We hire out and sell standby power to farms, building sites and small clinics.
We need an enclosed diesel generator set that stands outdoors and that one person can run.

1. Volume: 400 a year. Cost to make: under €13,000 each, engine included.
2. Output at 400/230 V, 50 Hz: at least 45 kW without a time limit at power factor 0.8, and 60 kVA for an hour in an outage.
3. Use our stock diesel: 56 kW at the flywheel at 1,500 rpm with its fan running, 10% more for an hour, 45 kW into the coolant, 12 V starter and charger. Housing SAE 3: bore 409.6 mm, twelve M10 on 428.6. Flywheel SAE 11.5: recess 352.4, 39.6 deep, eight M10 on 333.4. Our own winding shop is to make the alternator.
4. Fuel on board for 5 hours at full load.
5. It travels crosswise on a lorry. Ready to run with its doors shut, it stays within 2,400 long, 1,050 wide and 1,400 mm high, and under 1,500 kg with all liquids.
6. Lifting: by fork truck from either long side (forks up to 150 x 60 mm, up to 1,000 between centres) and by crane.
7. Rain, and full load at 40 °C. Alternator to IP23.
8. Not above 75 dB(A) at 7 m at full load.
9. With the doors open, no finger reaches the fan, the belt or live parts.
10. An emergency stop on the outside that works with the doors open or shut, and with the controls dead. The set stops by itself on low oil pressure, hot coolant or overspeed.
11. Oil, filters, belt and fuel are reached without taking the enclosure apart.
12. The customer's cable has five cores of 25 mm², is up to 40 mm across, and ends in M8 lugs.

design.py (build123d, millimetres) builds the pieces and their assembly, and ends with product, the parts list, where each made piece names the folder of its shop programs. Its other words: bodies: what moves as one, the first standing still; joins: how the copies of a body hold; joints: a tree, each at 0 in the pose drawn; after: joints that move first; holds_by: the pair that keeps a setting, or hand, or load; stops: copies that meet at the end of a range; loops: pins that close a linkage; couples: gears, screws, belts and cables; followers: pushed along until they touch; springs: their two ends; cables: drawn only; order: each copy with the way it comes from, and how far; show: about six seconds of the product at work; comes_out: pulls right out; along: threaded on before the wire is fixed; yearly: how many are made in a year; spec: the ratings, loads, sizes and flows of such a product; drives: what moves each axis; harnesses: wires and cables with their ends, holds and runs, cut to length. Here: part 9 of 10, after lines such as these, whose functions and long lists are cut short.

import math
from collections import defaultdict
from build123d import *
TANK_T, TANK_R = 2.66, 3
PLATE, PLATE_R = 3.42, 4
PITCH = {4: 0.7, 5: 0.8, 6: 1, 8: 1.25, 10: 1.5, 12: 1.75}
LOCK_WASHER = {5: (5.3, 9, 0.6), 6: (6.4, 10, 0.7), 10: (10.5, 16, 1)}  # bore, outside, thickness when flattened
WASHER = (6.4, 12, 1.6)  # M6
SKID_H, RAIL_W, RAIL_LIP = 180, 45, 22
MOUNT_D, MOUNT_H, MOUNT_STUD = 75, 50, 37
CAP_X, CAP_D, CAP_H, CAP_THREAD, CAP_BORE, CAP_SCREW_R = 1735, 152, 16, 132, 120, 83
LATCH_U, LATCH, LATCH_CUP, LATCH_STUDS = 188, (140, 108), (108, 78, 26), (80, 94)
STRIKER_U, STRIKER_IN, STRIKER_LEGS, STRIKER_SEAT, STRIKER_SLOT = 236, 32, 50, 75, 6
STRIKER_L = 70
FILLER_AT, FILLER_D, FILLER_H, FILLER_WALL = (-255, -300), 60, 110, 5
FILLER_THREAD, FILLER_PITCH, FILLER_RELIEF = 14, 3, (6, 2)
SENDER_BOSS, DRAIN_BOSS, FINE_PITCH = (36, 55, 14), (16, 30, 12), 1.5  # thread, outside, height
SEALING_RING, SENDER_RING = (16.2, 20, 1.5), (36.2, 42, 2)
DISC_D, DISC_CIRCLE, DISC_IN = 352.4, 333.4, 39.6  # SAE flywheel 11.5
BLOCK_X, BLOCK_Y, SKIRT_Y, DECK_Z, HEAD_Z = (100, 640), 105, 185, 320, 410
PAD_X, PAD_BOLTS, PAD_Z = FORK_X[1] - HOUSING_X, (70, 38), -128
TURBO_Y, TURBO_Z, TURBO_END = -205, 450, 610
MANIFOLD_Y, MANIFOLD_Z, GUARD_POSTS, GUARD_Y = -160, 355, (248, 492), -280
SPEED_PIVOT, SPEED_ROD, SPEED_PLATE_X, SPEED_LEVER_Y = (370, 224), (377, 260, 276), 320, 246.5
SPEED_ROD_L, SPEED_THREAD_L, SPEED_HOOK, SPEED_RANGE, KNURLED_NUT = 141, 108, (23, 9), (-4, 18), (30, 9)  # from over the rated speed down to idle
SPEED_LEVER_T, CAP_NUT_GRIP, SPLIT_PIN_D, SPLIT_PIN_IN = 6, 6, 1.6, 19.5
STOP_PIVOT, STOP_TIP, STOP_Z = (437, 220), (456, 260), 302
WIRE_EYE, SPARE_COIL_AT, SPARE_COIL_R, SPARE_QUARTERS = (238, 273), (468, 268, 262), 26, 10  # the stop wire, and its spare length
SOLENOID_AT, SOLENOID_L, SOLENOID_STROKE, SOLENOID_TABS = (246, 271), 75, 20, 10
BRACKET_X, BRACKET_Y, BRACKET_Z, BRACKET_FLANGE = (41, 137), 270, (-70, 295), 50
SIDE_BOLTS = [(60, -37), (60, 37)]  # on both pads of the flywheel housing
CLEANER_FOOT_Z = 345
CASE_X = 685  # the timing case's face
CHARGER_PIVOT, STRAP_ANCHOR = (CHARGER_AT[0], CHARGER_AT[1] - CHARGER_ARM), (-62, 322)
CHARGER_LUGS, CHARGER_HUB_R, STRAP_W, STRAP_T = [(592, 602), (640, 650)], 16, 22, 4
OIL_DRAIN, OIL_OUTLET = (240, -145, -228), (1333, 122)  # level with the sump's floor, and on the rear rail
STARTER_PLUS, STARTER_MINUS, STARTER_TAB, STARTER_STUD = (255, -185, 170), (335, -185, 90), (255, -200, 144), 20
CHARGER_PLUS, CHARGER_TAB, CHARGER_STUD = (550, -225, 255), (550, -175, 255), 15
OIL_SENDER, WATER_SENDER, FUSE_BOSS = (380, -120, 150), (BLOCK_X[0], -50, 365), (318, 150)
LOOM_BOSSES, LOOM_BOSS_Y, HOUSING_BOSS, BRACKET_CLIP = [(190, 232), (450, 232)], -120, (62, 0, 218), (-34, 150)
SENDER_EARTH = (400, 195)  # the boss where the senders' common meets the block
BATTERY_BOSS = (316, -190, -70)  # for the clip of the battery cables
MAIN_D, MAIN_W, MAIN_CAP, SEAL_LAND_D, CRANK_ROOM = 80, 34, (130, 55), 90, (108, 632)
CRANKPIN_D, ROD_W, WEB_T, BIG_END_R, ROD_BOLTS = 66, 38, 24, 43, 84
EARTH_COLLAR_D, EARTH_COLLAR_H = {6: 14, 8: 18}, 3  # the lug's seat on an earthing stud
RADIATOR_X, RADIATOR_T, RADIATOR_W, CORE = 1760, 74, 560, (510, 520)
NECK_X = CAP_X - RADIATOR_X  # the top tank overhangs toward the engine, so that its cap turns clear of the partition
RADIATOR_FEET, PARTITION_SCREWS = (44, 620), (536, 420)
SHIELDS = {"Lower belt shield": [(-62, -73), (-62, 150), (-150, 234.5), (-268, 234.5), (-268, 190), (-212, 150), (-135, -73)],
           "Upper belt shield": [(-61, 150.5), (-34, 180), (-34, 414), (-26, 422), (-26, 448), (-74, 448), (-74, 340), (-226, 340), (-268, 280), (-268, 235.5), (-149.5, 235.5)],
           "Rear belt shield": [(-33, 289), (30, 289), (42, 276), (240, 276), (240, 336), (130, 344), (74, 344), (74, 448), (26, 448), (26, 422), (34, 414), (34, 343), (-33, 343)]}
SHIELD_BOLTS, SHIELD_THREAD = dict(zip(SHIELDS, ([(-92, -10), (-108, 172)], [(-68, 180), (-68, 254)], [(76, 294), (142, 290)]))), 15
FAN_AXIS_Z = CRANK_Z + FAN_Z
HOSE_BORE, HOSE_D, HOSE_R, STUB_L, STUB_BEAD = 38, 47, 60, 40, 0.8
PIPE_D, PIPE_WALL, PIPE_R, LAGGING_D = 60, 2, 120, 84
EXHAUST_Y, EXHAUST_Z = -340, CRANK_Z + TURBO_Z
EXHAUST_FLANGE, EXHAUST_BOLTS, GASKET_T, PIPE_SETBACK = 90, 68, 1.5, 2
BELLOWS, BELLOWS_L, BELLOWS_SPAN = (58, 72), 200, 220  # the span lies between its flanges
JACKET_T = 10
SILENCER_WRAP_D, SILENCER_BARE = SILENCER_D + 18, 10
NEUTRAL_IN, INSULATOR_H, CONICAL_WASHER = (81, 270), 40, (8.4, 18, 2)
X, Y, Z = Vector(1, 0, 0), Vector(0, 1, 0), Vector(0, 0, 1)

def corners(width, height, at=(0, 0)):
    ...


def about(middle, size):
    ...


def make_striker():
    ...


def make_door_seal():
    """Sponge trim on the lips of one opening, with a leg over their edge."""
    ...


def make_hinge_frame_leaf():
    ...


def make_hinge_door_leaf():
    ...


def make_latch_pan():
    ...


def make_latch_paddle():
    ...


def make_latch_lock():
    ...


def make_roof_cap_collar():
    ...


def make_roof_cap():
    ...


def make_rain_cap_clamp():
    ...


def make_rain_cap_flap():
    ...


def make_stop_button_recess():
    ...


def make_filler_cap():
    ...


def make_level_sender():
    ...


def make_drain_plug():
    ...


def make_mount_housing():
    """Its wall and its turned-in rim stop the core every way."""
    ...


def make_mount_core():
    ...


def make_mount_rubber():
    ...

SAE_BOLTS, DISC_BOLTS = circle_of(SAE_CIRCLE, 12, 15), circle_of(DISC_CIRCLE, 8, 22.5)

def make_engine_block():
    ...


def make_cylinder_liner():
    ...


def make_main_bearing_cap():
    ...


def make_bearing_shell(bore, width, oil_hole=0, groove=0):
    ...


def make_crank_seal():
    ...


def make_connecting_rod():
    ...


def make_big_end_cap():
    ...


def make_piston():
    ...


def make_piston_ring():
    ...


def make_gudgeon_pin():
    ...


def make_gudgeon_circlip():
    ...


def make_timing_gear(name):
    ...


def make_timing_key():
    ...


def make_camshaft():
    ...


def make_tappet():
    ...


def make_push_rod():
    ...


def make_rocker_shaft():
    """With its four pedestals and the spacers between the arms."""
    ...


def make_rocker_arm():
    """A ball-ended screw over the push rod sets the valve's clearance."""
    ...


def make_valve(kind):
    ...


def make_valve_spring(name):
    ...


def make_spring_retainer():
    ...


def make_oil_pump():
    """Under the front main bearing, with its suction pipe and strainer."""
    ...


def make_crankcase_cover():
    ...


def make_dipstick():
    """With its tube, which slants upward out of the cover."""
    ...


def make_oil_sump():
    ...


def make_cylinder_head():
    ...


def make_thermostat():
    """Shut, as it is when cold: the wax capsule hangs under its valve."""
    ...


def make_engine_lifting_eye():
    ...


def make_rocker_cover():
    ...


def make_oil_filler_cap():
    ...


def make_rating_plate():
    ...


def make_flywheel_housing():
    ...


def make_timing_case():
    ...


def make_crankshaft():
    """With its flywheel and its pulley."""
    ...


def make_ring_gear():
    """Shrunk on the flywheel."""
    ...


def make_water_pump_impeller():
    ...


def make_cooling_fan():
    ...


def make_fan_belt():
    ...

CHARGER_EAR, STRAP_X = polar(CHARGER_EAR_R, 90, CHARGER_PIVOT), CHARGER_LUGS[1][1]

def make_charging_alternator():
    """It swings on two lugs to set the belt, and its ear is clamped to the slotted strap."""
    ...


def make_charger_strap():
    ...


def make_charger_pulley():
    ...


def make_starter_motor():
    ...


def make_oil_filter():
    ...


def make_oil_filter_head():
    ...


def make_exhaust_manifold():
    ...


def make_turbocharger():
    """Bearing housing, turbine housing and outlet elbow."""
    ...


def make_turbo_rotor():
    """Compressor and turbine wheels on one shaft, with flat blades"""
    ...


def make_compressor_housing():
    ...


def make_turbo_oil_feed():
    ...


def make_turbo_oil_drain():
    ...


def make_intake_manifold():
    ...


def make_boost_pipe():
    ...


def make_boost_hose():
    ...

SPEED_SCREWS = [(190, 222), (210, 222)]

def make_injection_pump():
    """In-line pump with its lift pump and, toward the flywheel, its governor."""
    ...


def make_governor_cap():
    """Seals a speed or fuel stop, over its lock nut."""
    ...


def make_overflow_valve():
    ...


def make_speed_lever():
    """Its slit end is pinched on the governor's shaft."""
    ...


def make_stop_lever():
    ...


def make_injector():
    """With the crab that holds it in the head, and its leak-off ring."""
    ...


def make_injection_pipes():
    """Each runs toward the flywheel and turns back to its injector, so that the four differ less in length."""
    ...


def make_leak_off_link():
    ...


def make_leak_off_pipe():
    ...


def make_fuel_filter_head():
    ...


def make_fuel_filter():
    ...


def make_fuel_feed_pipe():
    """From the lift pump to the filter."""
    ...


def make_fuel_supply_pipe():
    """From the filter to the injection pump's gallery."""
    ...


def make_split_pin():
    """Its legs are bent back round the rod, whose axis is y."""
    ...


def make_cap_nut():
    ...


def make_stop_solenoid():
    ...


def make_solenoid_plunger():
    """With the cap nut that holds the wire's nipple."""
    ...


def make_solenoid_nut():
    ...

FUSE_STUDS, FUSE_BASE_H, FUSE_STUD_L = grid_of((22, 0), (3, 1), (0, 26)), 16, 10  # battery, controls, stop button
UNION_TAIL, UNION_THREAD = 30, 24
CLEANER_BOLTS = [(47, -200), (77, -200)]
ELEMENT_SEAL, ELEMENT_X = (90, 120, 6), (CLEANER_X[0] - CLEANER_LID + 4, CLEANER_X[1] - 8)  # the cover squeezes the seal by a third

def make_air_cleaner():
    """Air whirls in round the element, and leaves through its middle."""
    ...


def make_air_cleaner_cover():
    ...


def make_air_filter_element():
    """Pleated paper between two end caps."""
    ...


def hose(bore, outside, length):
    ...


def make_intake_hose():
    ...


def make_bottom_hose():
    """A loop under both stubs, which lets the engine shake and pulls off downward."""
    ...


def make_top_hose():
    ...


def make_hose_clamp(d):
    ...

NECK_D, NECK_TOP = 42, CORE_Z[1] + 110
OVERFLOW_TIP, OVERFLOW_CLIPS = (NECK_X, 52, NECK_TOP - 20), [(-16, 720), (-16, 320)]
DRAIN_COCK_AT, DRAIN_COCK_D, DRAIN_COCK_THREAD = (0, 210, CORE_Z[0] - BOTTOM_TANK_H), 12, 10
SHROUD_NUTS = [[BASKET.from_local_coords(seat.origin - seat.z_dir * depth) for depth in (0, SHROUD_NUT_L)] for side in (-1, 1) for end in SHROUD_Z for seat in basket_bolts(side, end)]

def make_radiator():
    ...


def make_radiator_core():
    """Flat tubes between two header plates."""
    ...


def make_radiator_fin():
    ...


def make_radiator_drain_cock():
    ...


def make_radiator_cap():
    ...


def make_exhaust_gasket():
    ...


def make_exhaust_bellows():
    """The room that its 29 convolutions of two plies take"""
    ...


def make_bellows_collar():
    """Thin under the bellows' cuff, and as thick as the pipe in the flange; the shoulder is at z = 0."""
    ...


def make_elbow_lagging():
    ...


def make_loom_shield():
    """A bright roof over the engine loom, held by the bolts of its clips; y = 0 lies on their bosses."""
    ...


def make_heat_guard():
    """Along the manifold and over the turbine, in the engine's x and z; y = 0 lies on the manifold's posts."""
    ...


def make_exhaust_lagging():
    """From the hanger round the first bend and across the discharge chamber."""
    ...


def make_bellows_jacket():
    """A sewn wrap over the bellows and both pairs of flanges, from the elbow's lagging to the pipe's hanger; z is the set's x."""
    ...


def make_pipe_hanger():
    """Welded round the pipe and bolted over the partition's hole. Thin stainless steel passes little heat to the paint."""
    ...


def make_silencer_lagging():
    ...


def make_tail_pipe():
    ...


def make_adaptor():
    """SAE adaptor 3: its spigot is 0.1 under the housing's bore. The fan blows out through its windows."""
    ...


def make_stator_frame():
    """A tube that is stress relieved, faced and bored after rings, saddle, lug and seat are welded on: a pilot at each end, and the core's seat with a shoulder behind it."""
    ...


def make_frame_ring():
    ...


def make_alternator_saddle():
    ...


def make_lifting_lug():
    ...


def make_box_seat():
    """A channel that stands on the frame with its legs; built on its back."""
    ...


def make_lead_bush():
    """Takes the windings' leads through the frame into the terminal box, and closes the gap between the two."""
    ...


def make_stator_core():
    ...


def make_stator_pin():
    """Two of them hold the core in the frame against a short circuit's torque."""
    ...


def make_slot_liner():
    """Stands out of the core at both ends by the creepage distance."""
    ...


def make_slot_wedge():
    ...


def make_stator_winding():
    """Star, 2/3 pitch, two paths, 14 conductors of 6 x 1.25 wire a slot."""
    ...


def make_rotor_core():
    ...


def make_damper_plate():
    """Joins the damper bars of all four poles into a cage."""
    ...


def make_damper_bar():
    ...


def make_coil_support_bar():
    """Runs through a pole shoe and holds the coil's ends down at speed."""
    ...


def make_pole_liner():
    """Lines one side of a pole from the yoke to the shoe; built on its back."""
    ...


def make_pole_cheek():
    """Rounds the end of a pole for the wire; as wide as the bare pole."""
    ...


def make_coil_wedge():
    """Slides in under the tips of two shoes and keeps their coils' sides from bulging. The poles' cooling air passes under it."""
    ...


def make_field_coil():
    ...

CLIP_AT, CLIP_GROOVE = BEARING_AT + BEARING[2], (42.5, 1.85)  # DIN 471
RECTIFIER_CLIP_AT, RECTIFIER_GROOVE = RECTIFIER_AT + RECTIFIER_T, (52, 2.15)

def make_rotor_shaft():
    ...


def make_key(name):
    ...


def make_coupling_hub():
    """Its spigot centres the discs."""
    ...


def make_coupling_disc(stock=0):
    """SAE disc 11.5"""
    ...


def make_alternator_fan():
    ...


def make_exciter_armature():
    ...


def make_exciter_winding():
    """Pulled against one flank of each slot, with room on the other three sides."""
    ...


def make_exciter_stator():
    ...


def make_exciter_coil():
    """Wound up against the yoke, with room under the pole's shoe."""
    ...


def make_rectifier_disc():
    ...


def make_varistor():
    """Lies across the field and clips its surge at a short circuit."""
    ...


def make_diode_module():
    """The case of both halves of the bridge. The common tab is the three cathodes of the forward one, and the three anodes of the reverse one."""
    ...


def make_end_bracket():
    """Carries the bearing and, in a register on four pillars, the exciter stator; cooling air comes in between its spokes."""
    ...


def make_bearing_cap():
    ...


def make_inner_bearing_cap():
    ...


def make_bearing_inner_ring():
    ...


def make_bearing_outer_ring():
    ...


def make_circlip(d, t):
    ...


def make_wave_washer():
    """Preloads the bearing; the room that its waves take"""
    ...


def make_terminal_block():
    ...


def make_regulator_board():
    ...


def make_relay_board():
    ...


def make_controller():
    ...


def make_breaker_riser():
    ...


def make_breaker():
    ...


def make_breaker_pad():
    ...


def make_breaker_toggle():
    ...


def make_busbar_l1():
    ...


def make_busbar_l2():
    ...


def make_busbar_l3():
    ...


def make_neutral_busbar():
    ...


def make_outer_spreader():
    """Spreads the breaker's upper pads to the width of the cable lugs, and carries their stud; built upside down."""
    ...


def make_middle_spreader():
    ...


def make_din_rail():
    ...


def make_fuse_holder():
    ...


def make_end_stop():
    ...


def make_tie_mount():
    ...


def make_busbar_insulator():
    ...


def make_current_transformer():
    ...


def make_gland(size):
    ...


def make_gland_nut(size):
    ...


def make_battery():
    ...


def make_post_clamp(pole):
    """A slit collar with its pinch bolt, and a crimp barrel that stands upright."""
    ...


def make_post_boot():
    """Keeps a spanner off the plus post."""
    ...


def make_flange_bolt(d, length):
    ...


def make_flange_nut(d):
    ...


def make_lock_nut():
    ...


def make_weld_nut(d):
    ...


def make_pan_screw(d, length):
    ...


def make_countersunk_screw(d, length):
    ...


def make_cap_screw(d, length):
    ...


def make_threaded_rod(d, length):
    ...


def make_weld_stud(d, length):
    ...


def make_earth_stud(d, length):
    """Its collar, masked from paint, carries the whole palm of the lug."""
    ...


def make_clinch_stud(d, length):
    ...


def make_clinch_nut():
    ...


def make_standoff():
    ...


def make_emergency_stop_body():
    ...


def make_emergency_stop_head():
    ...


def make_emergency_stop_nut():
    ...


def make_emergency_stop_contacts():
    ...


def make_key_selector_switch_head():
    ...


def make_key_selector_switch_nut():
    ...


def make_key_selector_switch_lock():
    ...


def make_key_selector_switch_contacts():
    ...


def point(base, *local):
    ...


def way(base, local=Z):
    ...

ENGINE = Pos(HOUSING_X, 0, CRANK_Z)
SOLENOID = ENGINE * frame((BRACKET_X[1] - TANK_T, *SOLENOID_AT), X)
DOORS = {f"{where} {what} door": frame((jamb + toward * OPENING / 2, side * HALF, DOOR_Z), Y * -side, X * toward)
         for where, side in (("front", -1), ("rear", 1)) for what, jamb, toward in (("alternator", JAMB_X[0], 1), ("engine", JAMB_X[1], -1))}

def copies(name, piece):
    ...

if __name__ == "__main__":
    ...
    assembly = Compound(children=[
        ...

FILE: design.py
        *copies("Tail pipe", make_tail_pipe()),  # Tail pipe
        *copies("Exhaust bellows", make_exhaust_bellows()),  # Exhaust bellows
        *copies("Bellows collar", make_bellows_collar()),  # Bellows collar
        *copies("Heat guard", make_heat_guard()),  # Heat guard
        *copies("Loom shield", make_loom_shield()),  # Loom shield
        *copies("Stator frame", make_stator_frame()),  # Stator frame
        *copies("Frame ring", make_frame_ring()),  # Frame ring
        *copies("Alternator saddle", make_alternator_saddle()),  # Alternator saddle
        *copies("Lifting lug", make_lifting_lug()),  # Lifting lug
        *copies("Box seat", make_box_seat()),  # Box seat
        *copies("Bearing cap", make_bearing_cap()),  # Bearing cap
        *copies("Inner bearing cap", make_inner_bearing_cap()),  # Inner bearing cap
        *copies("Adaptor", make_adaptor()),  # Adaptor
        *copies("End bracket", make_end_bracket()),  # End bracket
        *copies("Alternator fan", make_alternator_fan()),  # Alternator fan
        *copies("Rotor shaft", make_rotor_shaft()),  # Rotor shaft
        *copies("Coupling hub", make_coupling_hub()),  # Coupling hub
        *copies("Coupling disc", make_coupling_disc()),  # Coupling disc
        *copies("Stator core", make_stator_core()),  # Stator core
        *copies("Rotor core", make_rotor_core()),  # Rotor core
        *copies("Exciter armature", make_exciter_armature()),  # Exciter armature
        *copies("Exciter stator", make_exciter_stator()),  # Exciter stator
        *copies("Stator winding", make_stator_winding()),  # Stator winding
        *copies("Field coil", make_field_coil()),  # Field coil
        *copies("Exciter winding", make_exciter_winding()),  # Exciter winding
        *copies("Exciter coil", make_exciter_coil()),  # Exciter coil
        *copies("Slot liner", make_slot_liner()),  # Slot liner
        *copies("Slot wedge", make_slot_wedge()),  # Slot wedge
        *copies("Damper bar", make_damper_bar()),  # Damper bar
        *copies("Damper plate", make_damper_plate()),  # Damper plate
        *copies("Coil support bar", make_coil_support_bar()),  # Coil support bar
        *copies("Pole liner", make_pole_liner()),  # Pole liner
        *copies("Pole cheek", make_pole_cheek()),  # Pole cheek
        *copies("Coil wedge", make_coil_wedge()),  # Coil wedge
        *copies("Lead bush", make_lead_bush()),  # Lead bush
        *copies("Terminal block", make_terminal_block()),  # Terminal block
        *copies("Rectifier disc", make_rectifier_disc()),  # Rectifier disc
        *copies("Breaker riser", make_breaker_riser()),  # Breaker riser
        *copies("Busbar L1", make_busbar_l1()),  # Busbar L1
        *copies("Busbar L2", make_busbar_l2()),  # Busbar L2
        *copies("Busbar L3", make_busbar_l3()),  # Busbar L3
        *copies("Neutral busbar", make_neutral_busbar()),  # Neutral busbar
        *copies("Outer spreader", make_outer_spreader()),  # Outer spreader
        *copies("Middle spreader", make_middle_spreader()),  # Middle spreader
        *copies("DIN rail", make_din_rail()),  # DIN rail
        *copies("Fuse holder", make_fuse_holder()),  # Fuse holder
        *copies("End stop", make_end_stop()),  # End stop
        *copies("Tie mount", make_tie_mount()),  # Tie mount
        *copies("Regulator board", make_regulator_board()),  # Regulator board
        *copies("Relay board", make_relay_board()),  # Relay board
        *copies("Engine block", make_engine_block()),  # Engine block
        *copies("Crankcase cover", make_crankcase_cover()),  # Crankcase cover
        *copies("Dipstick", make_dipstick()),  # Dipstick
        *copies("Oil sump", make_oil_sump()),  # Oil sump
        *copies("Cylinder head", make_cylinder_head()),  # Cylinder head
        *copies("Engine lifting eye", make_engine_lifting_eye()),  # Engine lifting eye
        *copies("Rocker cover", make_rocker_cover()),  # Rocker cover
        *copies("Oil filler cap", make_oil_filler_cap()),  # Oil filler cap
        *copies("Rating plate", make_rating_plate()),  # Rating plate
        *copies("Flywheel housing", make_flywheel_housing()),  # Flywheel housing
        *copies("Timing case", make_timing_case()),  # Timing case
        *copies("Crankshaft", make_crankshaft()),  # Crankshaft
        *copies("Cooling fan", make_cooling_fan()),  # Cooling fan
        *copies("Fan belt", make_fan_belt()),  # Fan belt
        *copies("Charging alternator", make_charging_alternator()),  # Charging alternator
        *copies("Charger pulley", make_charger_pulley()),  # Charger pulley
        *copies("Charger strap", make_charger_strap()),  # Charger strap
        *copies("Starter motor", make_starter_motor()),  # Starter motor
        *copies("Oil filter", make_oil_filter()),  # Oil filter
        *copies("Oil filter head", make_oil_filter_head()),  # Oil filter head
        *copies("Exhaust manifold", make_exhaust_manifold()),  # Exhaust manifold
        *copies("Turbocharger", make_turbocharger()),  # Turbocharger
        *copies("Compressor housing", make_compressor_housing()),  # Compressor housing
        *copies("Turbo oil feed", make_turbo_oil_feed()),  # Turbo oil feed
        *copies("Turbo oil drain", make_turbo_oil_drain()),  # Turbo oil drain
        *copies("Intake manifold", make_intake_manifold()),  # Intake manifold
        *copies("Boost pipe", make_boost_pipe()),  # Boost pipe
        *copies("Boost hose", make_boost_hose()),  # Boost hose
        *copies("Boost hose clamp", make_hose_clamp(HOSE_D + 7)),  # Boost hose clamp
        *copies("Injection pump", make_injection_pump()),  # Injection pump
        *copies("Governor cap", make_governor_cap()),  # Governor cap
        *copies("Overflow valve", make_overflow_valve()),  # Overflow valve
        *copies("Speed lever", make_speed_lever()),  # Speed lever
        *copies("Stop lever", make_stop_lever()),  # Stop lever
        *copies("Injector", make_injector()),  # Injector
        *copies("Injection pipes", make_injection_pipes()),  # Injection pipes
        *copies("Leak-off link", make_leak_off_link()),  # Leak-off link
        *copies("Leak-off pipe", make_leak_off_pipe()),  # Leak-off pipe
        *copies("Fuel filter head", make_fuel_filter_head()),  # Fuel filter head
        *copies("Fuel filter", make_fuel_filter()),  # Fuel filter
        *copies("Fuel feed pipe", make_fuel_feed_pipe()),  # Fuel feed pipe
        *copies("Fuel supply pipe", make_fuel_supply_pipe()),  # Fuel supply pipe
        *copies("Cylinder liner", make_cylinder_liner()),  # Cylinder liner
        *copies("Main bearing cap", make_main_bearing_cap()),  # Main bearing cap
        *copies("Connecting rod", make_connecting_rod()),  # Connecting rod
        *copies("Big end cap", make_big_end_cap()),  # Big end cap
        *copies("Piston", make_piston()),  # Piston
        *copies("Piston ring", make_piston_ring()),  # Piston ring
        *copies("Gudgeon pin", make_gudgeon_pin()),  # Gudgeon pin
        *copies("Crank gear", make_timing_gear("Crank gear")),  # Crank gear
        *copies("Idler gear", make_timing_gear("Idler gear")),  # Idler gear
        *copies("Cam gear", make_timing_gear("Cam gear")),  # Cam gear
        *copies("Injection pump gear", make_timing_gear("Injection pump gear")),  # Injection pump gear
        *copies("Oil pump gear", make_timing_gear("Oil pump gear")),  # Oil pump gear
        *copies("Timing key", make_timing_key()),  # Timing key
        *copies("Camshaft", make_camshaft()),  # Camshaft
        *copies("Tappet", make_tappet()),  # Tappet
        *copies("Push rod", make_push_rod()),  # Push rod
        *copies("Rocker shaft", make_rocker_shaft()),  # Rocker shaft
        *copies("Rocker arm", make_rocker_arm()),  # Rocker arm
        *copies("Exhaust valve", make_valve("Exhaust")),  # Exhaust valve
        *copies("Inlet valve", make_valve("Inlet")),  # Inlet valve
        *copies("Valve spring", make_valve_spring("Valve spring")),  # Valve spring
        *copies("Valve spring at overlap", make_valve_spring("Valve spring at overlap")),  # Valve spring at overlap
        *copies("Valve spring half open", make_valve_spring("Valve spring half open")),  # Valve spring half open
        *copies("Spring retainer", make_spring_retainer()),  # Spring retainer
        *copies("Oil pump", make_oil_pump()),  # Oil pump
        *copies("Ring gear", make_ring_gear()),  # Ring gear
        *copies("Water pump impeller", make_water_pump_impeller()),  # Water pump impeller
        *copies("Upper main shell", make_bearing_shell(MAIN_D, MAIN_W, oil_hole=5, groove=6)),  # Upper main shell
        *copies("Lower main shell", make_bearing_shell(MAIN_D, MAIN_W)),  # Lower main shell
        *copies("Upper big end shell", make_bearing_shell(CRANKPIN_D, ROD_W, oil_hole=3)),  # Upper big end shell
        *copies("Lower big end shell", make_bearing_shell(CRANKPIN_D, ROD_W)),  # Lower big end shell
        *copies("Crank seal", make_crank_seal()),  # Crank seal
        *copies("Gudgeon circlip", make_gudgeon_circlip()),  # Gudgeon circlip
        *copies("Thermostat", make_thermostat()),  # Thermostat
        *copies("Turbo rotor", make_turbo_rotor()),  # Turbo rotor
        *copies("Stop solenoid", make_stop_solenoid()),  # Stop solenoid
        *copies("Solenoid plunger", make_solenoid_plunger()),  # Solenoid plunger
        *copies("Solenoid nut", make_solenoid_nut()),  # Solenoid nut
        *copies("Air cleaner", make_air_cleaner()),  # Air cleaner
        *copies("Air cleaner cover", make_air_cleaner_cover()),  # Air cleaner cover
        *copies("Air filter element", make_air_filter_element()),  # Air filter element
        *copies("Element seal", hose(*ELEMENT_SEAL)),  # Element seal
        *copies("Intake hose", make_intake_hose()),  # Intake hose
        *copies("Top hose", make_top_hose()),  # Top hose
        *copies("Bottom hose", make_bottom_hose()),  # Bottom hose
        *copies("Intake hose clamp", make_hose_clamp(70)),  # Intake hose clamp
        *copies("Coolant hose clamp", make_hose_clamp(HOSE_D)),  # Coolant hose clamp
        *copies("Radiator", make_radiator()),  # Radiator
        *copies("Radiator core", make_radiator_core()),  # Radiator core
        *copies("Radiator fin", make_radiator_fin()),  # Radiator fin
        *copies("Radiator drain cock", make_radiator_drain_cock()),  # Radiator drain cock
        *copies("Radiator cap", make_radiator_cap()),  # Radiator cap
        *copies("Exhaust gasket", make_exhaust_gasket()),  # Exhaust gasket
        *copies("Exhaust lagging", make_exhaust_lagging()),  # Exhaust lagging
        *copies("Bellows jacket", make_bellows_jacket()),  # Bellows jacket
        *copies("Jacket clamp", make_hose_clamp(BELLOWS[1] + 2 * JACKET_T)),  # Jacket clamp
        *copies("Pipe hanger", make_pipe_hanger()),  # Pipe hanger
        *copies("Elbow lagging", make_elbow_lagging()),  # Elbow lagging
        *copies("Lagging clamp", make_hose_clamp(LAGGING_D)),  # Lagging clamp
        *copies("Rain cap clamp", make_rain_cap_clamp()),  # Rain cap clamp
        *copies("Rain cap flap", make_rain_cap_flap()),  # Rain cap flap
        *copies("Mount housing", make_mount_housing()),  # Mount housing
        *copies("Mount core", make_mount_core()),  # Mount core
        *copies("Mount rubber", make_mount_rubber()),  # Mount rubber
        *copies("Filler cap", make_filler_cap()),  # Filler cap
        *copies("Level sender", make_level_sender()),  # Level sender
        *copies("Drain plug", make_drain_plug()),  # Drain plug
        *copies("Hinge frame leaf", make_hinge_frame_leaf()),  # Hinge frame leaf
        *copies("Hinge door leaf", make_hinge_door_leaf()),  # Hinge door leaf
        *copies("Latch pan", make_latch_pan()),  # Latch pan
        *copies("Latch paddle", make_latch_paddle()),  # Latch paddle
        *copies("Latch lock", make_latch_lock()),  # Latch lock
        *copies("Striker", make_striker()),  # Striker
        *copies("Door seal", make_door_seal()),  # Door seal
        *copies("Roof cap collar", make_roof_cap_collar()),  # Roof cap collar
        *copies("Roof cap", make_roof_cap()),  # Roof cap
        *copies("Stop button recess", make_stop_button_recess()),  # Stop button recess
        *copies("Stop button body", make_emergency_stop_body()),  # Stop button body
        *copies("Stop button head", make_emergency_stop_head()),  # Stop button head
        *copies("Stop button nut", make_emergency_stop_nut()),  # Stop button nut
        *copies("Stop button contacts", make_emergency_stop_contacts()),  # Stop button contacts
        *copies("Key switch body", make_key_selector_switch_head()),  # Key switch body
        *copies("Key switch key", make_key_selector_switch_lock()),  # Key switch key
        *copies("Key switch nut", make_key_selector_switch_nut()),  # Key switch nut
        *copies("Key switch contacts", make_key_selector_switch_contacts()),  # Key switch contacts
        *copies("Controller", make_controller()),  # Controller
        *copies("Breaker", make_breaker()),  # Breaker
        *copies("Breaker pad", make_breaker_pad()),  # Breaker pad
        *copies("Breaker toggle", make_breaker_toggle()),  # Breaker toggle
        *copies("Busbar insulator", make_busbar_insulator()),  # Busbar insulator
        *copies("Current transformer", make_current_transformer()),  # Current transformer
        *copies("Forward diode module", make_diode_module()),  # Forward diode module
        *copies("Reverse diode module", make_diode_module()),  # Reverse diode module
        *copies("Varistor", make_varistor()),  # Varistor
        *copies("Battery", make_battery()),  # Battery
        *copies("Plus post clamp", make_post_clamp("+")),  # Plus post clamp
        *copies("Minus post clamp", make_post_clamp("-")),  # Minus post clamp
        *copies("Cable gland M25", make_gland(25)),  # Cable gland M25
        *copies("Gland nut M25", make_gland_nut(25)),  # Gland nut M25
        *copies("Cable gland M16", make_gland(16)),  # Cable gland M16
        *copies("Gland nut M16", make_gland_nut(16)),  # Gland nut M16
        *copies("Cable gland M50", make_gland(50)),  # Cable gland M50
        *copies("Gland nut M50", make_gland_nut(50)),  # Gland nut M50
        *copies("Cable gland M63", make_gland(63)),  # Cable gland M63
        *copies("Gland nut M63", make_gland_nut(63)),  # Gland nut M63
        *copies("Bearing inner ring", make_bearing_inner_ring()),  # Bearing inner ring
        *copies("Bearing outer ring", make_bearing_outer_ring()),  # Bearing outer ring
        *copies("Stator pin", make_stator_pin()),  # Stator pin
        *copies("Rectifier circlip", make_circlip(RECTIFIER_GROOVE[0], 2)),  # Rectifier circlip
        *copies("Wave washer", make_wave_washer()),  # Wave washer
        *copies("Sealing ring", hose(*SEALING_RING)),  # Sealing ring
        *copies("Sender ring", hose(*SENDER_RING)),  # Sender ring
        *copies("Silencer lagging", make_silencer_lagging()),  # Silencer lagging
        *copies("Silencer band", make_hose_clamp(SILENCER_WRAP_D)),  # Silencer band
        *copies("Post boot", make_post_boot()),  # Post boot
        *copies("Lock nut M5", make_lock_nut()),  # Lock nut M5
        *copies("Pan screw M5x20", make_pan_screw(5, 20)),  # Pan screw M5x20
        *copies("Circlip", make_circlip(CLIP_GROOVE[0], 1.75)),  # Circlip
        *copies("Hub key", make_key("Hub key")),  # Hub key
        *copies("Core key", make_key("Core key")),  # Core key
        *copies("Exciter key", make_key("Exciter key")),  # Exciter key
        *copies("Flange bolt M6x12", make_flange_bolt(6, 12)),  # Flange bolt M6x12
        *copies("Flange bolt M6x16", make_flange_bolt(6, 16)),  # Flange bolt M6x16
        *copies("Flange bolt M8x12", make_flange_bolt(8, 12)),  # Flange bolt M8x12
        *copies("Flange bolt M8x16", make_flange_bolt(8, 16)),  # Flange bolt M8x16
        *copies("Flange bolt M8x20", make_flange_bolt(8, 20)),  # Flange bolt M8x20
        *copies("Flange bolt M8x25", make_flange_bolt(8, 25)),  # Flange bolt M8x25
        *copies("Flange bolt M8x30", make_flange_bolt(8, 30)),  # Flange bolt M8x30
        *copies("Flange bolt M8x80", make_flange_bolt(8, 80)),  # Flange bolt M8x80
        *copies("Flange bolt M10x20", make_flange_bolt(10, 20)),  # Flange bolt M10x20
        *copies("Flange bolt M10x30", make_flange_bolt(10, 30)),  # Flange bolt M10x30
        *copies("Flange bolt M10x70", make_flange_bolt(10, 70)),  # Flange bolt M10x70
        *copies("Flange bolt M12x25", make_flange_bolt(12, 25)),  # Flange bolt M12x25
        *copies("Flange nut M5", make_flange_nut(5)),  # Flange nut M5
        *copies("Flange nut M6", make_flange_nut(6)),  # Flange nut M6
        *copies("Flange nut M8", make_flange_nut(8)),  # Flange nut M8
        *copies("Flange nut M10", make_flange_nut(10)),  # Flange nut M10
        *copies("Flange nut M12", make_flange_nut(12)),  # Flange nut M12
        *copies("Cap nut M6", make_cap_nut()),  # Cap nut M6
        *copies("Washer M6", hose(*WASHER)),  # Washer M6
        *copies("Conical washer M8", hose(*CONICAL_WASHER)),  # Conical washer M8
        *copies("Lock washer M5", hose(*LOCK_WASHER[5])),  # Lock washer M5
        *copies("Lock washer M6", hose(*LOCK_WASHER[6])),  # Lock washer M6
        *copies("Lock washer M10", hose(*LOCK_WASHER[10])),  # Lock washer M10
        *copies("Split pin", make_split_pin()),  # Split pin
        *copies("Weld nut M6", make_weld_nut(6)),  # Weld nut M6
        *copies("Weld nut M8", make_weld_nut(8)),  # Weld nut M8
        *copies("Weld stud M8x20", make_weld_stud(8, 20)),  # Weld stud M8x20
        *copies("Weld stud M6x12", make_weld_stud(6, 12)),  # Weld stud M6x12
        *copies("Earth stud M8x20", make_earth_stud(8, 20)),  # Earth stud M8x20
        *copies("Earth stud M6x15", make_earth_stud(6, 15)),  # Earth stud M6x15
        *copies("Pan screw M4x8", make_pan_screw(4, 8)),  # Pan screw M4x8
        *copies("Pan screw M5x12", make_pan_screw(5, 12)),  # Pan screw M5x12
        *copies("Pan screw M5x16", make_pan_screw(5, 16)),  # Pan screw M5x16
        *copies("Cap screw M5x90", make_cap_screw(5, 90)),  # Cap screw M5x90
        *copies("Cap screw M5x40", make_cap_screw(5, 40)),  # Cap screw M5x40
        *copies("Cap screw M6x12", make_cap_screw(6, 12)),  # Cap screw M6x12
        *copies("Cap screw M6x40", make_cap_screw(6, 40)),  # Cap screw M6x40
        *copies("Cap screw M6x50", make_cap_screw(6, 50)),  # Cap screw M6x50
        *copies("Cap screw M10x20", make_cap_screw(10, 20)),  # Cap screw M10x20
        *copies("Countersunk screw M6x16", make_countersunk_screw(6, 16)),  # Countersunk screw M6x16
        *copies("Terminal stud", make_threaded_rod(8, 45)),  # Terminal stud
        *copies("Battery rod", make_threaded_rod(8, 220)),  # Battery rod
        *copies("Clinch nut M5", make_clinch_nut()),  # Clinch nut M5
        *copies("Clinch stud M8x25", make_clinch_stud(8, 25)),  # Clinch stud M8x25
        *copies("Standoff", make_standoff()),  # Standoff
    ])

STEEL, SHEET, IRON = "mild steel S235", "steel DC01", "cast iron"
TEAL, BLACK, GLOSS, FITTING, SILVER, ZINC = "#1c9fae paint", "#14161b paint", "#1b1c1f paint", "#26262b paint", "#c9c6c6 paint", "zinc steel"
DIESEL = "diesel engine, 4 cylinders, 4.1 litres, turbocharged, 56 kW at 1500 rpm, 12 V starter and charger, SAE 3 / 11.5"
SOLENOID_UNIT = "two-coil stop solenoid 12 V with end switch, pulls 60 N over 20 mm at 120 W, holds without end at 0.6 A, spring return"
RADIATOR_UNIT = "radiator 45 kW, core 510 x 520, with shroud and 0.9 bar cap"
AIR_CLEANER = "air cleaner 180 with paper element, 5 m3/min"
MOUNT = "captive anti-vibration mount 75 x 50 for 200 kg, with bump, rebound and side stops, stud M12, two holes 9 at 104"
HINGE, PADDLE_LATCH = "canopy hinge 78 x 100, die cast", "sprung paddle latch 140 x 108 with key lock"
ROOF_CAP, RAIN_CAP = "screw access cover 120", "exhaust rain cap 60 with clamp"
STOP_BUTTON = "emergency stop button 22 mm, 40 mm head, twist release, 1 NC + 1 NO, 10 A"
KEY_SWITCH = "panel key switch 22 mm, 2 positions, maintained, 1 NO"
BATTERY_SWITCH = "battery isolator switch 12 V, 250 A, 1000 A for 10 s, two positions with detent, studs M10"
MCCB = "moulded-case generator breaker, 3 poles, 100 A, 400 V, 25 kA, with toggle and undervoltage release 12 V DC"
DRAIN_VALVE = "oil drain ball valve M18 x 1.5 with swivel hose tail 10"
DRAIN_UNION = "bulkhead hose tail 10, M16 x 1.5, with lock nut and blanking cap"


def made(material, finish, *names):
    return {name: {"folder": name.lower().replace(" ", "_"), "material": material, "finish": finish} for name in names}


def bought(what, material, finish, grams, **more):
    return {"bought": what, "material": material, "finish": finish, "grams": grams, **more}

def thread(d, start, end, male=False, pitch=None):
    return {"male": male, "d": d, "pitch": pitch or PITCH[d], "from": list(start), "to": list(end)}


def flange_bolt(d, length):
    return bought(f"serrated hex flange bolt M{d} x {length}, class 8.8, zinc plated, DIN 6921", "steel, class 8.8", ZINC, round(0.006 * d * d * (length + 2.8 * d), 1),
                  threads=[thread(d, (0, 0, -1), (0, 0, -length), True)])


def flange_nut(d):
    return bought(f"serrated flange nut M{d}, class 8, zinc plated, DIN 6923", "steel, class 8", ZINC, round(0.015 * d ** 3, 1), threads=[thread(d, (0, 0, 0), (0, 0, d))])


def strap_thread(at):
    return thread(8, (STRAP_X, *at), (CHARGER_LUGS[1][0], *at))


def earthing_stud(d, length):
    return bought(f"earthing weld stud M{d} x {length} with contact collar {EARTH_COLLAR_D[d]} x {EARTH_COLLAR_H}, steel 4.8, nickel plated", STEEL, "nickel steel", round(0.028 * d ** 3),
                  threads=[thread(d, (0, 0, EARTH_COLLAR_H), (0, 0, length), True)])


def p_clip(d):
    return bought(f"rubber-lined P-clip {d}, band 15, M6, DIN 3016", "zinc steel with EPDM liner", ZINC, 6 + d // 2)


BLOCK_THREADS = [thread(12, (x, side * SKIRT_Y, z), (x, side * (SKIRT_Y - 22), z)) for side in (-1, 1) for x, z in corners(*PAD_BOLTS, (PAD_X, PAD_Z))]
BLOCK_THREADS += [thread(6, (x, LOOM_BOSS_Y, z), (x, -BLOCK_Y, z)) for x, z in LOOM_BOSSES + [FUSE_BOSS, SENDER_EARTH]] + [thread(10, OIL_SENDER, Vector(OIL_SENDER) + Y * 15, pitch=1)]
BLOCK_THREADS += [thread(6, BATTERY_BOSS, Vector(BATTERY_BOSS) + Y * 14)]
HOUSING_THREADS = [thread(10, (0, *p), (21, *p)) for p in SAE_BOLTS] + [thread(6, HOUSING_BOSS, Vector(HOUSING_BOSS) - Z * 14)]
HOUSING_THREADS += [thread(10, (x, y, z), (x, y - math.copysign(22, y), z)) for y in (BRACKET_Y - TANK_T, -230) for x, z in SIDE_BOLTS]
CASE_THREADS = [strap_thread(STRAP_ANCHOR), *(thread(6, (CASE_X, *p), (CASE_X - SHIELD_THREAD, *p)) for bolts in SHIELD_BOLTS.values() for p in bolts)]
FLYWHEEL_THREADS = [thread(10, (DISC_IN, *p), (DISC_IN + 22, *p)) for p in DISC_BOLTS]
TURBO_THREADS = [thread(8, (TURBO_END, *p), (TURBO_END - 12, *p)) for p in corners(EXHAUST_BOLTS, EXHAUST_BOLTS, (EXHAUST_Y, TURBO_Z))]
PUMP_THREADS = [thread(6, (SPEED_PLATE_X + PLATE, *p), (SPEED_PLATE_X + 20, *p)) for p in SPEED_SCREWS]
RADIATOR_THREADS = [thread(6, *ends) for ends in SHROUD_NUTS]
RADIATOR_THREADS += [thread(8, (RADIATOR_T / 2, *p), (RADIATOR_T / 2 - 18, *p)) for p in corners(*PARTITION_SCREWS, (0, FAN_AXIS_Z - SKID_H))]
RADIATOR_THREADS += [thread(NECK_D, (NECK_X, 0, NECK_TOP - 8), (NECK_X, 0, NECK_TOP), True, 3), thread(DRAIN_COCK_D, DRAIN_COCK_AT, Vector(DRAIN_COCK_AT) + Z * DRAIN_COCK_THREAD, pitch=FINE_PITCH)]
RADIATOR_THREADS += [thread(6, (x, RADIATOR_W / 2, z), (x, RADIATOR_W / 2 - 14, z)) for x, z in OVERFLOW_CLIPS]
STOP_LEVER_SWING = round(math.degrees(SOLENOID_STROKE / math.dist(STOP_PIVOT, STOP_TIP)))
SPARE_COIL = [ENGINE * Pos(*SPARE_COIL_AT) * Rot(0, 90 * k, 0) * Pos(0, 0.6 * k, SPARE_COIL_R) for k in range(1, SPARE_QUARTERS + 1)]
STOP_WIRE = [["plunger", point(SOLENOID, 0, 0, 54), [1, 0, 0]], ["frame", point(ENGINE, SPEED_PLATE_X, *WIRE_EYE), [1, 0, 0]], ["frame", point(ENGINE, SPEED_ROD[0], 239, 260), [1, 0, 0]],
             ["stop lever", point(ENGINE, STOP_TIP[0] - 5.5, STOP_TIP[1], STOP_Z - 5), [1, 0, 0]], *(["stop lever", point(at, 0, 0, 0), way(at, X)] for at in SPARE_COIL)]
SPEED_NUTS = {"inner speed nut": (1, SPEED_ROD[0] - SPEED_ROD_L + SPEED_THREAD_L - SPEED_PLATE_X - PLATE - KNURLED_NUT[1]),  # the way along x, and how far: to the thread's end
              "outer speed nut": (-1, SPEED_PLATE_X - KNURLED_NUT[1] - SPEED_ROD[0] + SPEED_ROD_L - CAP_NUT_GRIP)}  # to the cap nut
PADDLES = [name.replace("door", "paddle") for name in DOORS]

product = {
    "name": "Enclosed diesel generator set",
    "yearly": 400,
    "pieces": {
        **made(STEEL, BLACK, "Fork tube", "Front rail", "Rear rail", "Corner plate", "End member", "Alternator bearer", "Engine bearer", "Intake deck", "Radiator deck", "Cabinet stand",
               "Stand sleeve", "Battery tray", "Battery clamp", "Engine foot", "Foot gusset", "Solenoid bracket", "Air cleaner bracket", "Tank shell", "Tank end", "Tank top", "Tank foot",
               "Filler neck", "Sender boss", "Drain boss", "Dip tube", "Hose nipple", "Isolator post"),
        **made(SHEET, TEAL, "Roof", "Roof end", "Front narrow panel", "Rear narrow panel", "Front wide panel", "Rear wide panel", "Sill", "Front post", "Rear post",
               "Striker bracket", "Intake end panel", "Discharge end panel", "Partition", "Door", "Control door", "Cabinet body", "Cabinet base", "Cabinet top", "Breaker cover",
               "Terminal cover", "Control panel", "Roof bow", "Rain baffle", "Door rail"),
        **made(SHEET, BLACK, "Window frame", "Outlet frame", "Fan guard", "Front fan guard", "Front belt guard", "Rear belt guard", *SHIELDS, "Outlet screen", "Inlet screen", "Terminal box", "Terminal box lid"),
        **made("foam", "#26282a foam", "Roof lining", "Narrow lining", "Short lining", "Wide lining", "Post lining", "Intake lining", "Discharge lining", "Door lining",
               "Control door lining", "Partition strip", "Eaves seal", "Roof pad"),
        **made("rubber EPDM", "black rubber", "Window gasket", "Outlet membrane"),
        **made("acrylic", "clear", "Window pane"),
        "Speed rod": {"folder": "speed_rod", "material": STEEL, "finish": ZINC, "threads": [thread(6, (-SPEED_ROD_L, 0, 0), (SPEED_THREAD_L - SPEED_ROD_L, 0, 0), True)]},
        "Knurled nut": {"folder": "knurled_nut", "material": "free-cutting steel 11SMnPb30", "finish": ZINC, "threads": [thread(6, (0, 0, 0), (0, 0, KNURLED_NUT[1]))]},
        **made(STEEL, ZINC, "Speed plate", "Mounting plate", "Disc clamp ring"),
        **made(STEEL, "dark grey paint", "Pipe flange", "Exhaust pipe", "Silencer shell", "Silencer top", "Silencer bottom", "Silencer stand", "Tail pipe"),
        **made(STEEL, "steel", "Tank baffle", "Silencer baffle"),
        **made("stainless steel 304", "stainless steel", "Exhaust bellows", "Bellows collar", "Heat guard", "Loom shield", "Pipe hanger"),
        **made(STEEL, BLACK, "Stator frame", "Frame ring", "Alternator saddle", "Lifting lug", "Box seat", "Bearing cap", "Inner bearing cap"),
        **made("cast iron", BLACK, "Adaptor", "End bracket"),
        **made("aluminium A356", "aluminium", "Alternator fan"),
        **made("steel C45", "steel", "Rotor shaft", "Coupling hub"),
        **made("spring steel", "blackened steel", "Coupling disc"),
        **made("electrical steel M400-50A", "steel", "Stator core", "Rotor core", "Exciter armature", "Exciter stator"),
        **made("copper winding", "copper", "Stator winding", "Field coil", "Exciter winding", "Exciter coil"),
        **made("aramid paper", "#e6dcbc plastic", "Slot liner", "Pole liner"),
        **made("pultruded GRP", "#b5b86a plastic", "Slot wedge", "Coil support bar", "Coil wedge"),
        **made("copper ETP", "copper", "Damper bar", "Damper plate"),
        **made("BMC", "#8a3324 plastic", "Pole cheek"),
        **made("PA6 cast", "black plastic", "Lead bush"),
        **made("phenolic laminate", "#6b3a1e plastic", "Terminal block", "Rectifier disc", "Breaker riser", "Rail riser"),
        **made("copper ETP", "tin", "Busbar L1", "Busbar L2", "Busbar L3", "Neutral busbar", "Outer spreader", "Middle spreader", "Earth bar"),
        **made("FR4", "green", "Regulator board", "Relay board"),
        "Engine block": bought(DIESEL, IRON, GLOSS, 92000, threads=BLOCK_THREADS),
        "Crankcase cover": bought(DIESEL, "steel", GLOSS, 600),
        "Dipstick": bought(DIESEL, "steel", GLOSS, 45),
        "Oil sump": bought(DIESEL, "steel", GLOSS, 5000, threads=[thread(18, OIL_DRAIN, Vector(OIL_DRAIN) + Y * 16, pitch=FINE_PITCH)]),
        "Cylinder head": bought(DIESEL, IRON, GLOSS, 31000, threads=[thread(16, WATER_SENDER, Vector(WATER_SENDER) + X * 16, pitch=FINE_PITCH)]),
        "Engine lifting eye": bought(DIESEL, "steel", GLOSS, 350),
        "Rocker cover": bought(DIESEL, "aluminium", SILVER, 2500),
        "Oil filler cap": bought(DIESEL, "PA6", "black plastic", 40),
        "Rating plate": bought(DIESEL, "aluminium", "aluminium", 20),
        "Flywheel housing": bought(DIESEL, IRON, GLOSS, 22000, threads=HOUSING_THREADS),
        "Timing case": bought(DIESEL, IRON, GLOSS, 10000, threads=CASE_THREADS),
        "Crankshaft": bought(DIESEL, "steel", "steel", 56000, threads=FLYWHEEL_THREADS),
        "Cooling fan": bought(DIESEL, "PA6", "black plastic", 3000),
        "Fan belt": bought(DIESEL, "rubber", "black rubber", 150),
        "Charging alternator": bought(DIESEL, "aluminium", SILVER, 4000, threads=[thread(6, CHARGER_PLUS, Vector(CHARGER_PLUS) - X * CHARGER_STUD, True), strap_thread(CHARGER_EAR)]),
        "Charger pulley": bought(DIESEL, "steel", ZINC, 1000),
        "Charger strap": bought(DIESEL, "steel", ZINC, 110),
        "Starter motor": bought(DIESEL, "steel", GLOSS, 8000, threads=[thread(8, at, Vector(at) + X * STARTER_STUD, True) for at in (STARTER_PLUS, STARTER_MINUS)]),
        "Oil filter": bought(DIESEL, "steel", "white paint", 800),
        "Oil filter head": bought(DIESEL, "aluminium", GLOSS, 1000),
        "Exhaust manifold": bought(DIESEL, IRON, "cast iron", 6000, threads=[thread(8, (x, GUARD_Y, MANIFOLD_Z), (x, GUARD_Y + 18, MANIFOLD_Z)) for x in GUARD_POSTS]),
        "Turbocharger": bought(DIESEL, IRON, "cast iron", 6500, threads=TURBO_THREADS),
        "Compressor housing": bought(DIESEL, "aluminium", "aluminium", 1000),
        "Turbo oil feed": bought(DIESEL, "steel", ZINC, 110),
        "Turbo oil drain": bought(DIESEL, "steel", ZINC, 140),
        "Intake manifold": bought(DIESEL, "aluminium", "#8c8f90 paint", 2200),
        "Boost pipe": bought(DIESEL, "aluminium", "#8c8f90 paint", 420),
        "Boost hose": bought(DIESEL, "silicone", "black rubber", 45),
        "Boost hose clamp": bought(DIESEL, "stainless steel 304", "stainless steel", 28),
        "Injection pump": bought(DIESEL, "aluminium", SILVER, 10000, threads=PUMP_THREADS),
        "Governor cap": bought(DIESEL, "steel", ZINC, 10),
        "Overflow valve": bought(DIESEL, "brass", "brass", 45),
        "Speed lever": bought(DIESEL, "steel", ZINC, 40),
        "Stop lever": bought(DIESEL, "steel", ZINC, 30),
        "Injector": bought(DIESEL, "steel", "blackened steel", 200),
        "Injection pipes": bought(DIESEL, "steel", GLOSS, 500),
        "Leak-off link": bought(DIESEL, "steel", GLOSS, 10),
        "Leak-off pipe": bought(DIESEL, "steel", GLOSS, 30),
        "Fuel filter head": bought(DIESEL, "aluminium", GLOSS, 600),
        "Fuel filter": bought(DIESEL, "steel", "white paint", 400),
        "Fuel feed pipe": bought(DIESEL, "steel", GLOSS, 140),
        "Fuel supply pipe": bought(DIESEL, "steel", GLOSS, 160),
        "Cylinder liner": bought(DIESEL, IRON, "steel", 3200),
        "Main bearing cap": bought(DIESEL, IRON, "cast iron", 1200),
        "Connecting rod": bought(DIESEL, "steel", "steel", 1250),
        "Big end cap": bought(DIESEL, "steel", "steel", 500),
        "Piston": bought(DIESEL, "aluminium", "aluminium", 1200),
        "Piston ring": bought(DIESEL, IRON, "blackened steel", 30),
        "Gudgeon pin": bought(DIESEL, "steel", "steel", 490),
        "Crank gear": bought(DIESEL, "steel", "steel", 190),
        "Idler gear": bought(DIESEL, "steel", "steel", 3100),
        "Cam gear": bought(DIESEL, "steel", "steel", 1150),
        "Injection pump gear": bought(DIESEL, "steel", "steel", 1290),
        "Oil pump gear": bought(DIESEL, "steel", "steel", 590),
        "Timing key": bought(DIESEL, "steel", "blackened steel", 5),
        "Camshaft": bought(DIESEL, "steel", "steel", 4100),
        "Tappet": bought(DIESEL, IRON, "steel", 140),
        "Push rod": bought(DIESEL, "steel", "steel", 150),
        "Rocker shaft": bought(DIESEL, "steel", "steel", 1700),
        "Rocker arm": bought(DIESEL, "steel", "blackened steel", 90),
        "Exhaust valve": bought(DIESEL, "steel", "steel", 100),
        "Inlet valve": bought(DIESEL, "steel", "steel", 110),
        "Valve spring": bought(DIESEL, "spring steel", "blackened steel", 55),
        "Valve spring at overlap": bought(DIESEL, "spring steel", "blackened steel", 55),
        "Valve spring half open": bought(DIESEL, "spring steel", "blackened steel", 55),
        "Spring retainer": bought(DIESEL, "steel", "steel", 28),
        "Oil pump": bought(DIESEL, IRON, "cast iron", 1900),
        "Ring gear": bought(DIESEL, "steel", "blackened steel", 1900),
        "Water pump impeller": bought(DIESEL, IRON, "cast iron", 200),
        "Upper main shell": bought(DIESEL, "steel", "bronze", 54),
        "Lower main shell": bought(DIESEL, "steel", "bronze", 60),
        "Upper big end shell": bought(DIESEL, "steel", "bronze", 57),
        "Lower big end shell": bought(DIESEL, "steel", "bronze", 57),
        "Crank seal": bought(DIESEL, "rubber NBR", "black rubber", 45),
        "Gudgeon circlip": bought(DIESEL, "spring steel", "blackened steel", 4),
        "Thermostat": bought(DIESEL, "brass", "brass", 50),
        "Turbo rotor": bought(DIESEL, "heat-resisting steel", "steel", 260),
        "Stop solenoid": bought(SOLENOID_UNIT, "steel", ZINC, 520, threads=[thread(16, (0, 0, 0), (0, 0, 14), True, 1.5)]),
        "Solenoid plunger": bought(SOLENOID_UNIT, "steel", ZINC, 45),
        "Solenoid nut": bought("flanged lock nut M16 x 1.5", "steel", ZINC, 15, threads=[thread(16, (0, 0, 0), (0, 0, 9), pitch=1.5)]),
        "Air cleaner": bought(AIR_CLEANER, "PP", "black plastic", 1150, threads=[thread(8, (*p, CLEANER_FOOT_Z), (*p, CLEANER_FOOT_Z + 15)) for p in CLEANER_BOLTS]),
        "Air cleaner cover": bought(AIR_CLEANER, "PP", "black plastic", 300),
        "Air filter element": bought(AIR_CLEANER, "paper", "#e0b04a paper", 750),
        "Element seal": bought(AIR_CLEANER, "foam", "black rubber", 12),
        "Intake hose": bought("silicone air hose 60 x 5, 130 long", "silicone", "black rubber", 160),
        "Top hose": bought("coolant elbow hose 38 x 4.5", "rubber EPDM", "black rubber", 170),
        "Bottom hose": bought("moulded coolant hose 38 x 4.5, U of 204", "rubber EPDM", "black rubber", 285),
        "Intake hose clamp": bought("worm-drive hose clip 60-80", "stainless steel 304", "stainless steel", 35),
        "Coolant hose clamp": bought("worm-drive hose clip 40-60", "stainless steel 304", "stainless steel", 28),
        "Oil drain valve": bought(DRAIN_VALVE, "brass", "brass", 150, threads=[thread(18, (0, 0, 0), (0, 0, -12), True, FINE_PITCH)]),
        "Oil drain lever": bought(DRAIN_VALVE, "aluminium", "black paint", 6),
        "Drain union": bought(DRAIN_UNION, "steel", ZINC, 60, threads=[thread(16, (0, 0, 0), (0, 0, -UNION_THREAD), True, FINE_PITCH)]),
        "Union nut": bought(DRAIN_UNION, "steel", ZINC, 14, threads=[thread(16, (0, 0, 0), (0, 0, 6), pitch=FINE_PITCH)]),
        "Union cap": bought(DRAIN_UNION, "steel", ZINC, 34, threads=[thread(16, (0, 0, -12), (0, 0, 0), pitch=FINE_PITCH)]),
        "Hose end": bought("end of a rubber hose 8 x 2", "rubber NBR", "black rubber", 1.5),
        "Return hose end": bought("end of a PU fuel hose 8 x 2", "rubber PU", "#8a6fc8 plastic", 1.5),
        "Oil hose end": bought("end of a rubber hose 10 x 3", "rubber NBR", "black rubber", 3),
        "Hose clip": bought("worm-drive hose clip 10-16", "stainless steel 304", "stainless steel", 9),
        "Oil hose clip": bought("worm-drive hose clip 12-20", "stainless steel 304", "stainless steel", 10),
        "P-clip 12": p_clip(12),
        "P-clip 16": p_clip(16),
        "P-clip 20": p_clip(20),
        "P-clip 32": p_clip(32),
        "P-clip 40": p_clip(40),
        "Oil pressure sender": bought("oil pressure sender 0-10 bar, 10-184 ohm, M10 x 1, return through its body", "steel", ZINC, 110, threads=[thread(10, (0, 0, 0), (0, 0, -10), True, 1)]),
        "Temperature sender": bought("coolant temperature sender 120 C, M16 x 1.5, return through its body", "brass", "brass", 45, threads=[thread(16, (0, 0, 0), (0, 0, -12), True, FINE_PITCH)]),
        "Loom fuse": bought("bolt-on two-way fuse holder with fuses 30 A and 15 A, three studs M5", "PA6", "black plastic", 45,
                            threads=[thread(5, (*p, FUSE_BASE_H), (*p, FUSE_BASE_H + FUSE_STUD_L), True) for p in FUSE_STUDS]),
        "Radiator": bought(RADIATOR_UNIT, "steel", BLACK, 16000, threads=RADIATOR_THREADS),
        "Radiator core": bought(RADIATOR_UNIT, "brass", BLACK, 7000),
        "Radiator fin": bought(RADIATOR_UNIT, "copper", BLACK, 50),
        "Radiator drain cock": bought(RADIATOR_UNIT, "brass", "brass", 40, threads=[thread(DRAIN_COCK_D, (0, 0, 0), (0, 0, DRAIN_COCK_THREAD), True, FINE_PITCH)]),
        "Radiator cap": bought(RADIATOR_UNIT, "steel", ZINC, 90, threads=[thread(NECK_D, (0, 0, -8), (0, 0, 0), pitch=3)]),
        "Exhaust gasket": bought("exhaust gasket 60, four holes, reinforced graphite", "graphite", "dark grey", 15),
        "Exhaust lagging": bought("woven glass-fibre exhaust tape 50 x 3, 550 C, 12 m", "fabric", "#d9d4c5 fabric", 540),
        "Bellows jacket": bought("sewn exhaust jacket, silica mat 10 in glass cloth, 650 C, 325 long", "fabric", "#d9d4c5 fabric", 320),
        "Jacket clamp": bought("worm-drive hose clip 80-100", "stainless steel 304", "stainless steel", 42, flexible=True),
        "Elbow lagging": bought("woven glass-fibre exhaust tape 50 x 3, 550 C, 5 m", "fabric", "#d9d4c5 fabric", 225),
        "Lagging clamp": bought("worm-drive hose clip 70-90", "stainless steel 304", "stainless steel", 40, flexible=True),
        "Rain cap clamp": bought(RAIN_CAP, "steel", BLACK, 130),
        "Rain cap flap": bought(RAIN_CAP, "steel", BLACK, 160),
        "Mount housing": bought(MOUNT, "zinc steel", ZINC, 480),
        "Mount core": bought(MOUNT, "zinc steel", ZINC, 270, threads=[thread(12, (0, 0, MOUNT_H), (0, 0, MOUNT_H + MOUNT_STUD), True)]),
        "Mount rubber": bought(MOUNT, "rubber, 55 shore a", "black", 100),
        "Filler cap": bought("vented fuel cap M60 x 3", "PA6", "black plastic", 60, threads=[thread(FILLER_D, (0, 0, -12), (0, 0, 0), pitch=FILLER_PITCH)]),
        "Level sender": bought("fuel level sender 185 long, 0-190 ohm, M36 x 1.5", "stainless steel 304", "stainless steel", 260, threads=[thread(36, (0, 0, 0), (0, 0, -12), True, 1.5)]),
        "Drain plug": bought("screw plug DIN908 M16x1.5, steel, hexagon socket 8", "steel", ZINC, 24, threads=[thread(16, (0, 0, 0), (0, 0, -12), True, 1.5)]),
        "Hinge frame leaf": bought(HINGE, "zinc", FITTING, 170),
        "Hinge door leaf": bought(HINGE, "zinc", FITTING, 150),
        "Latch pan": bought(PADDLE_LATCH, "steel", FITTING, 300, threads=[thread(5, (*p, 0), (*p, 10), True) for p in corners(*LATCH_STUDS)]),
        "Latch paddle": bought(PADDLE_LATCH, "steel", FITTING, 140),
        "Latch lock": bought(PADDLE_LATCH, "zinc", "chrome", 35),
        "Striker": bought("square U-bolt M6 x 50 x 70", "steel", ZINC, 40, threads=[thread(6, (0, v, 18), (0, v, STRIKER_L), True) for v in about(0, STRIKER_LEGS)]),
        "Door seal": bought("self-adhesive EPDM sponge door trim 16 x 22, 2.6 m", "foam", "black rubber", 260),
        "Roof cap collar": bought(ROOF_CAP, "ASA", "black plastic", 50, threads=[thread(CAP_THREAD, (0, 0, 2), (0, 0, CAP_H - 5), True, 4)]),
        "Roof cap": bought(ROOF_CAP, "ASA", "black plastic", 120, threads=[thread(CAP_THREAD, (0, 0, 3), (0, 0, CAP_H - 5), pitch=4)]),
        "Stop button recess": bought("recessed housing for a stop button, 118 x 118", "ASA", "yellow plastic", 60),
        "Stop button body": bought(STOP_BUTTON, "pa6", "black plastic", 14, threads=[thread(22, (0, 0, -13), (0, 0, -0.5), True, 1.5)]),
        "Stop button head": bought(STOP_BUTTON, "pa6", "red plastic", 14),
        "Stop button nut": bought(STOP_BUTTON, "pa6", "grey plastic", 4, threads=[thread(22, (0, 0, -8), (0, 0, -2), pitch=1.5)]),
        "Stop button contacts": bought(STOP_BUTTON, "pa6", "grey plastic", 28),
        "Key switch body": bought(KEY_SWITCH, "pa6", "black plastic", 12, threads=[thread(22, (0, 0, -2), (0, 0, -16), True, 1.5)]),
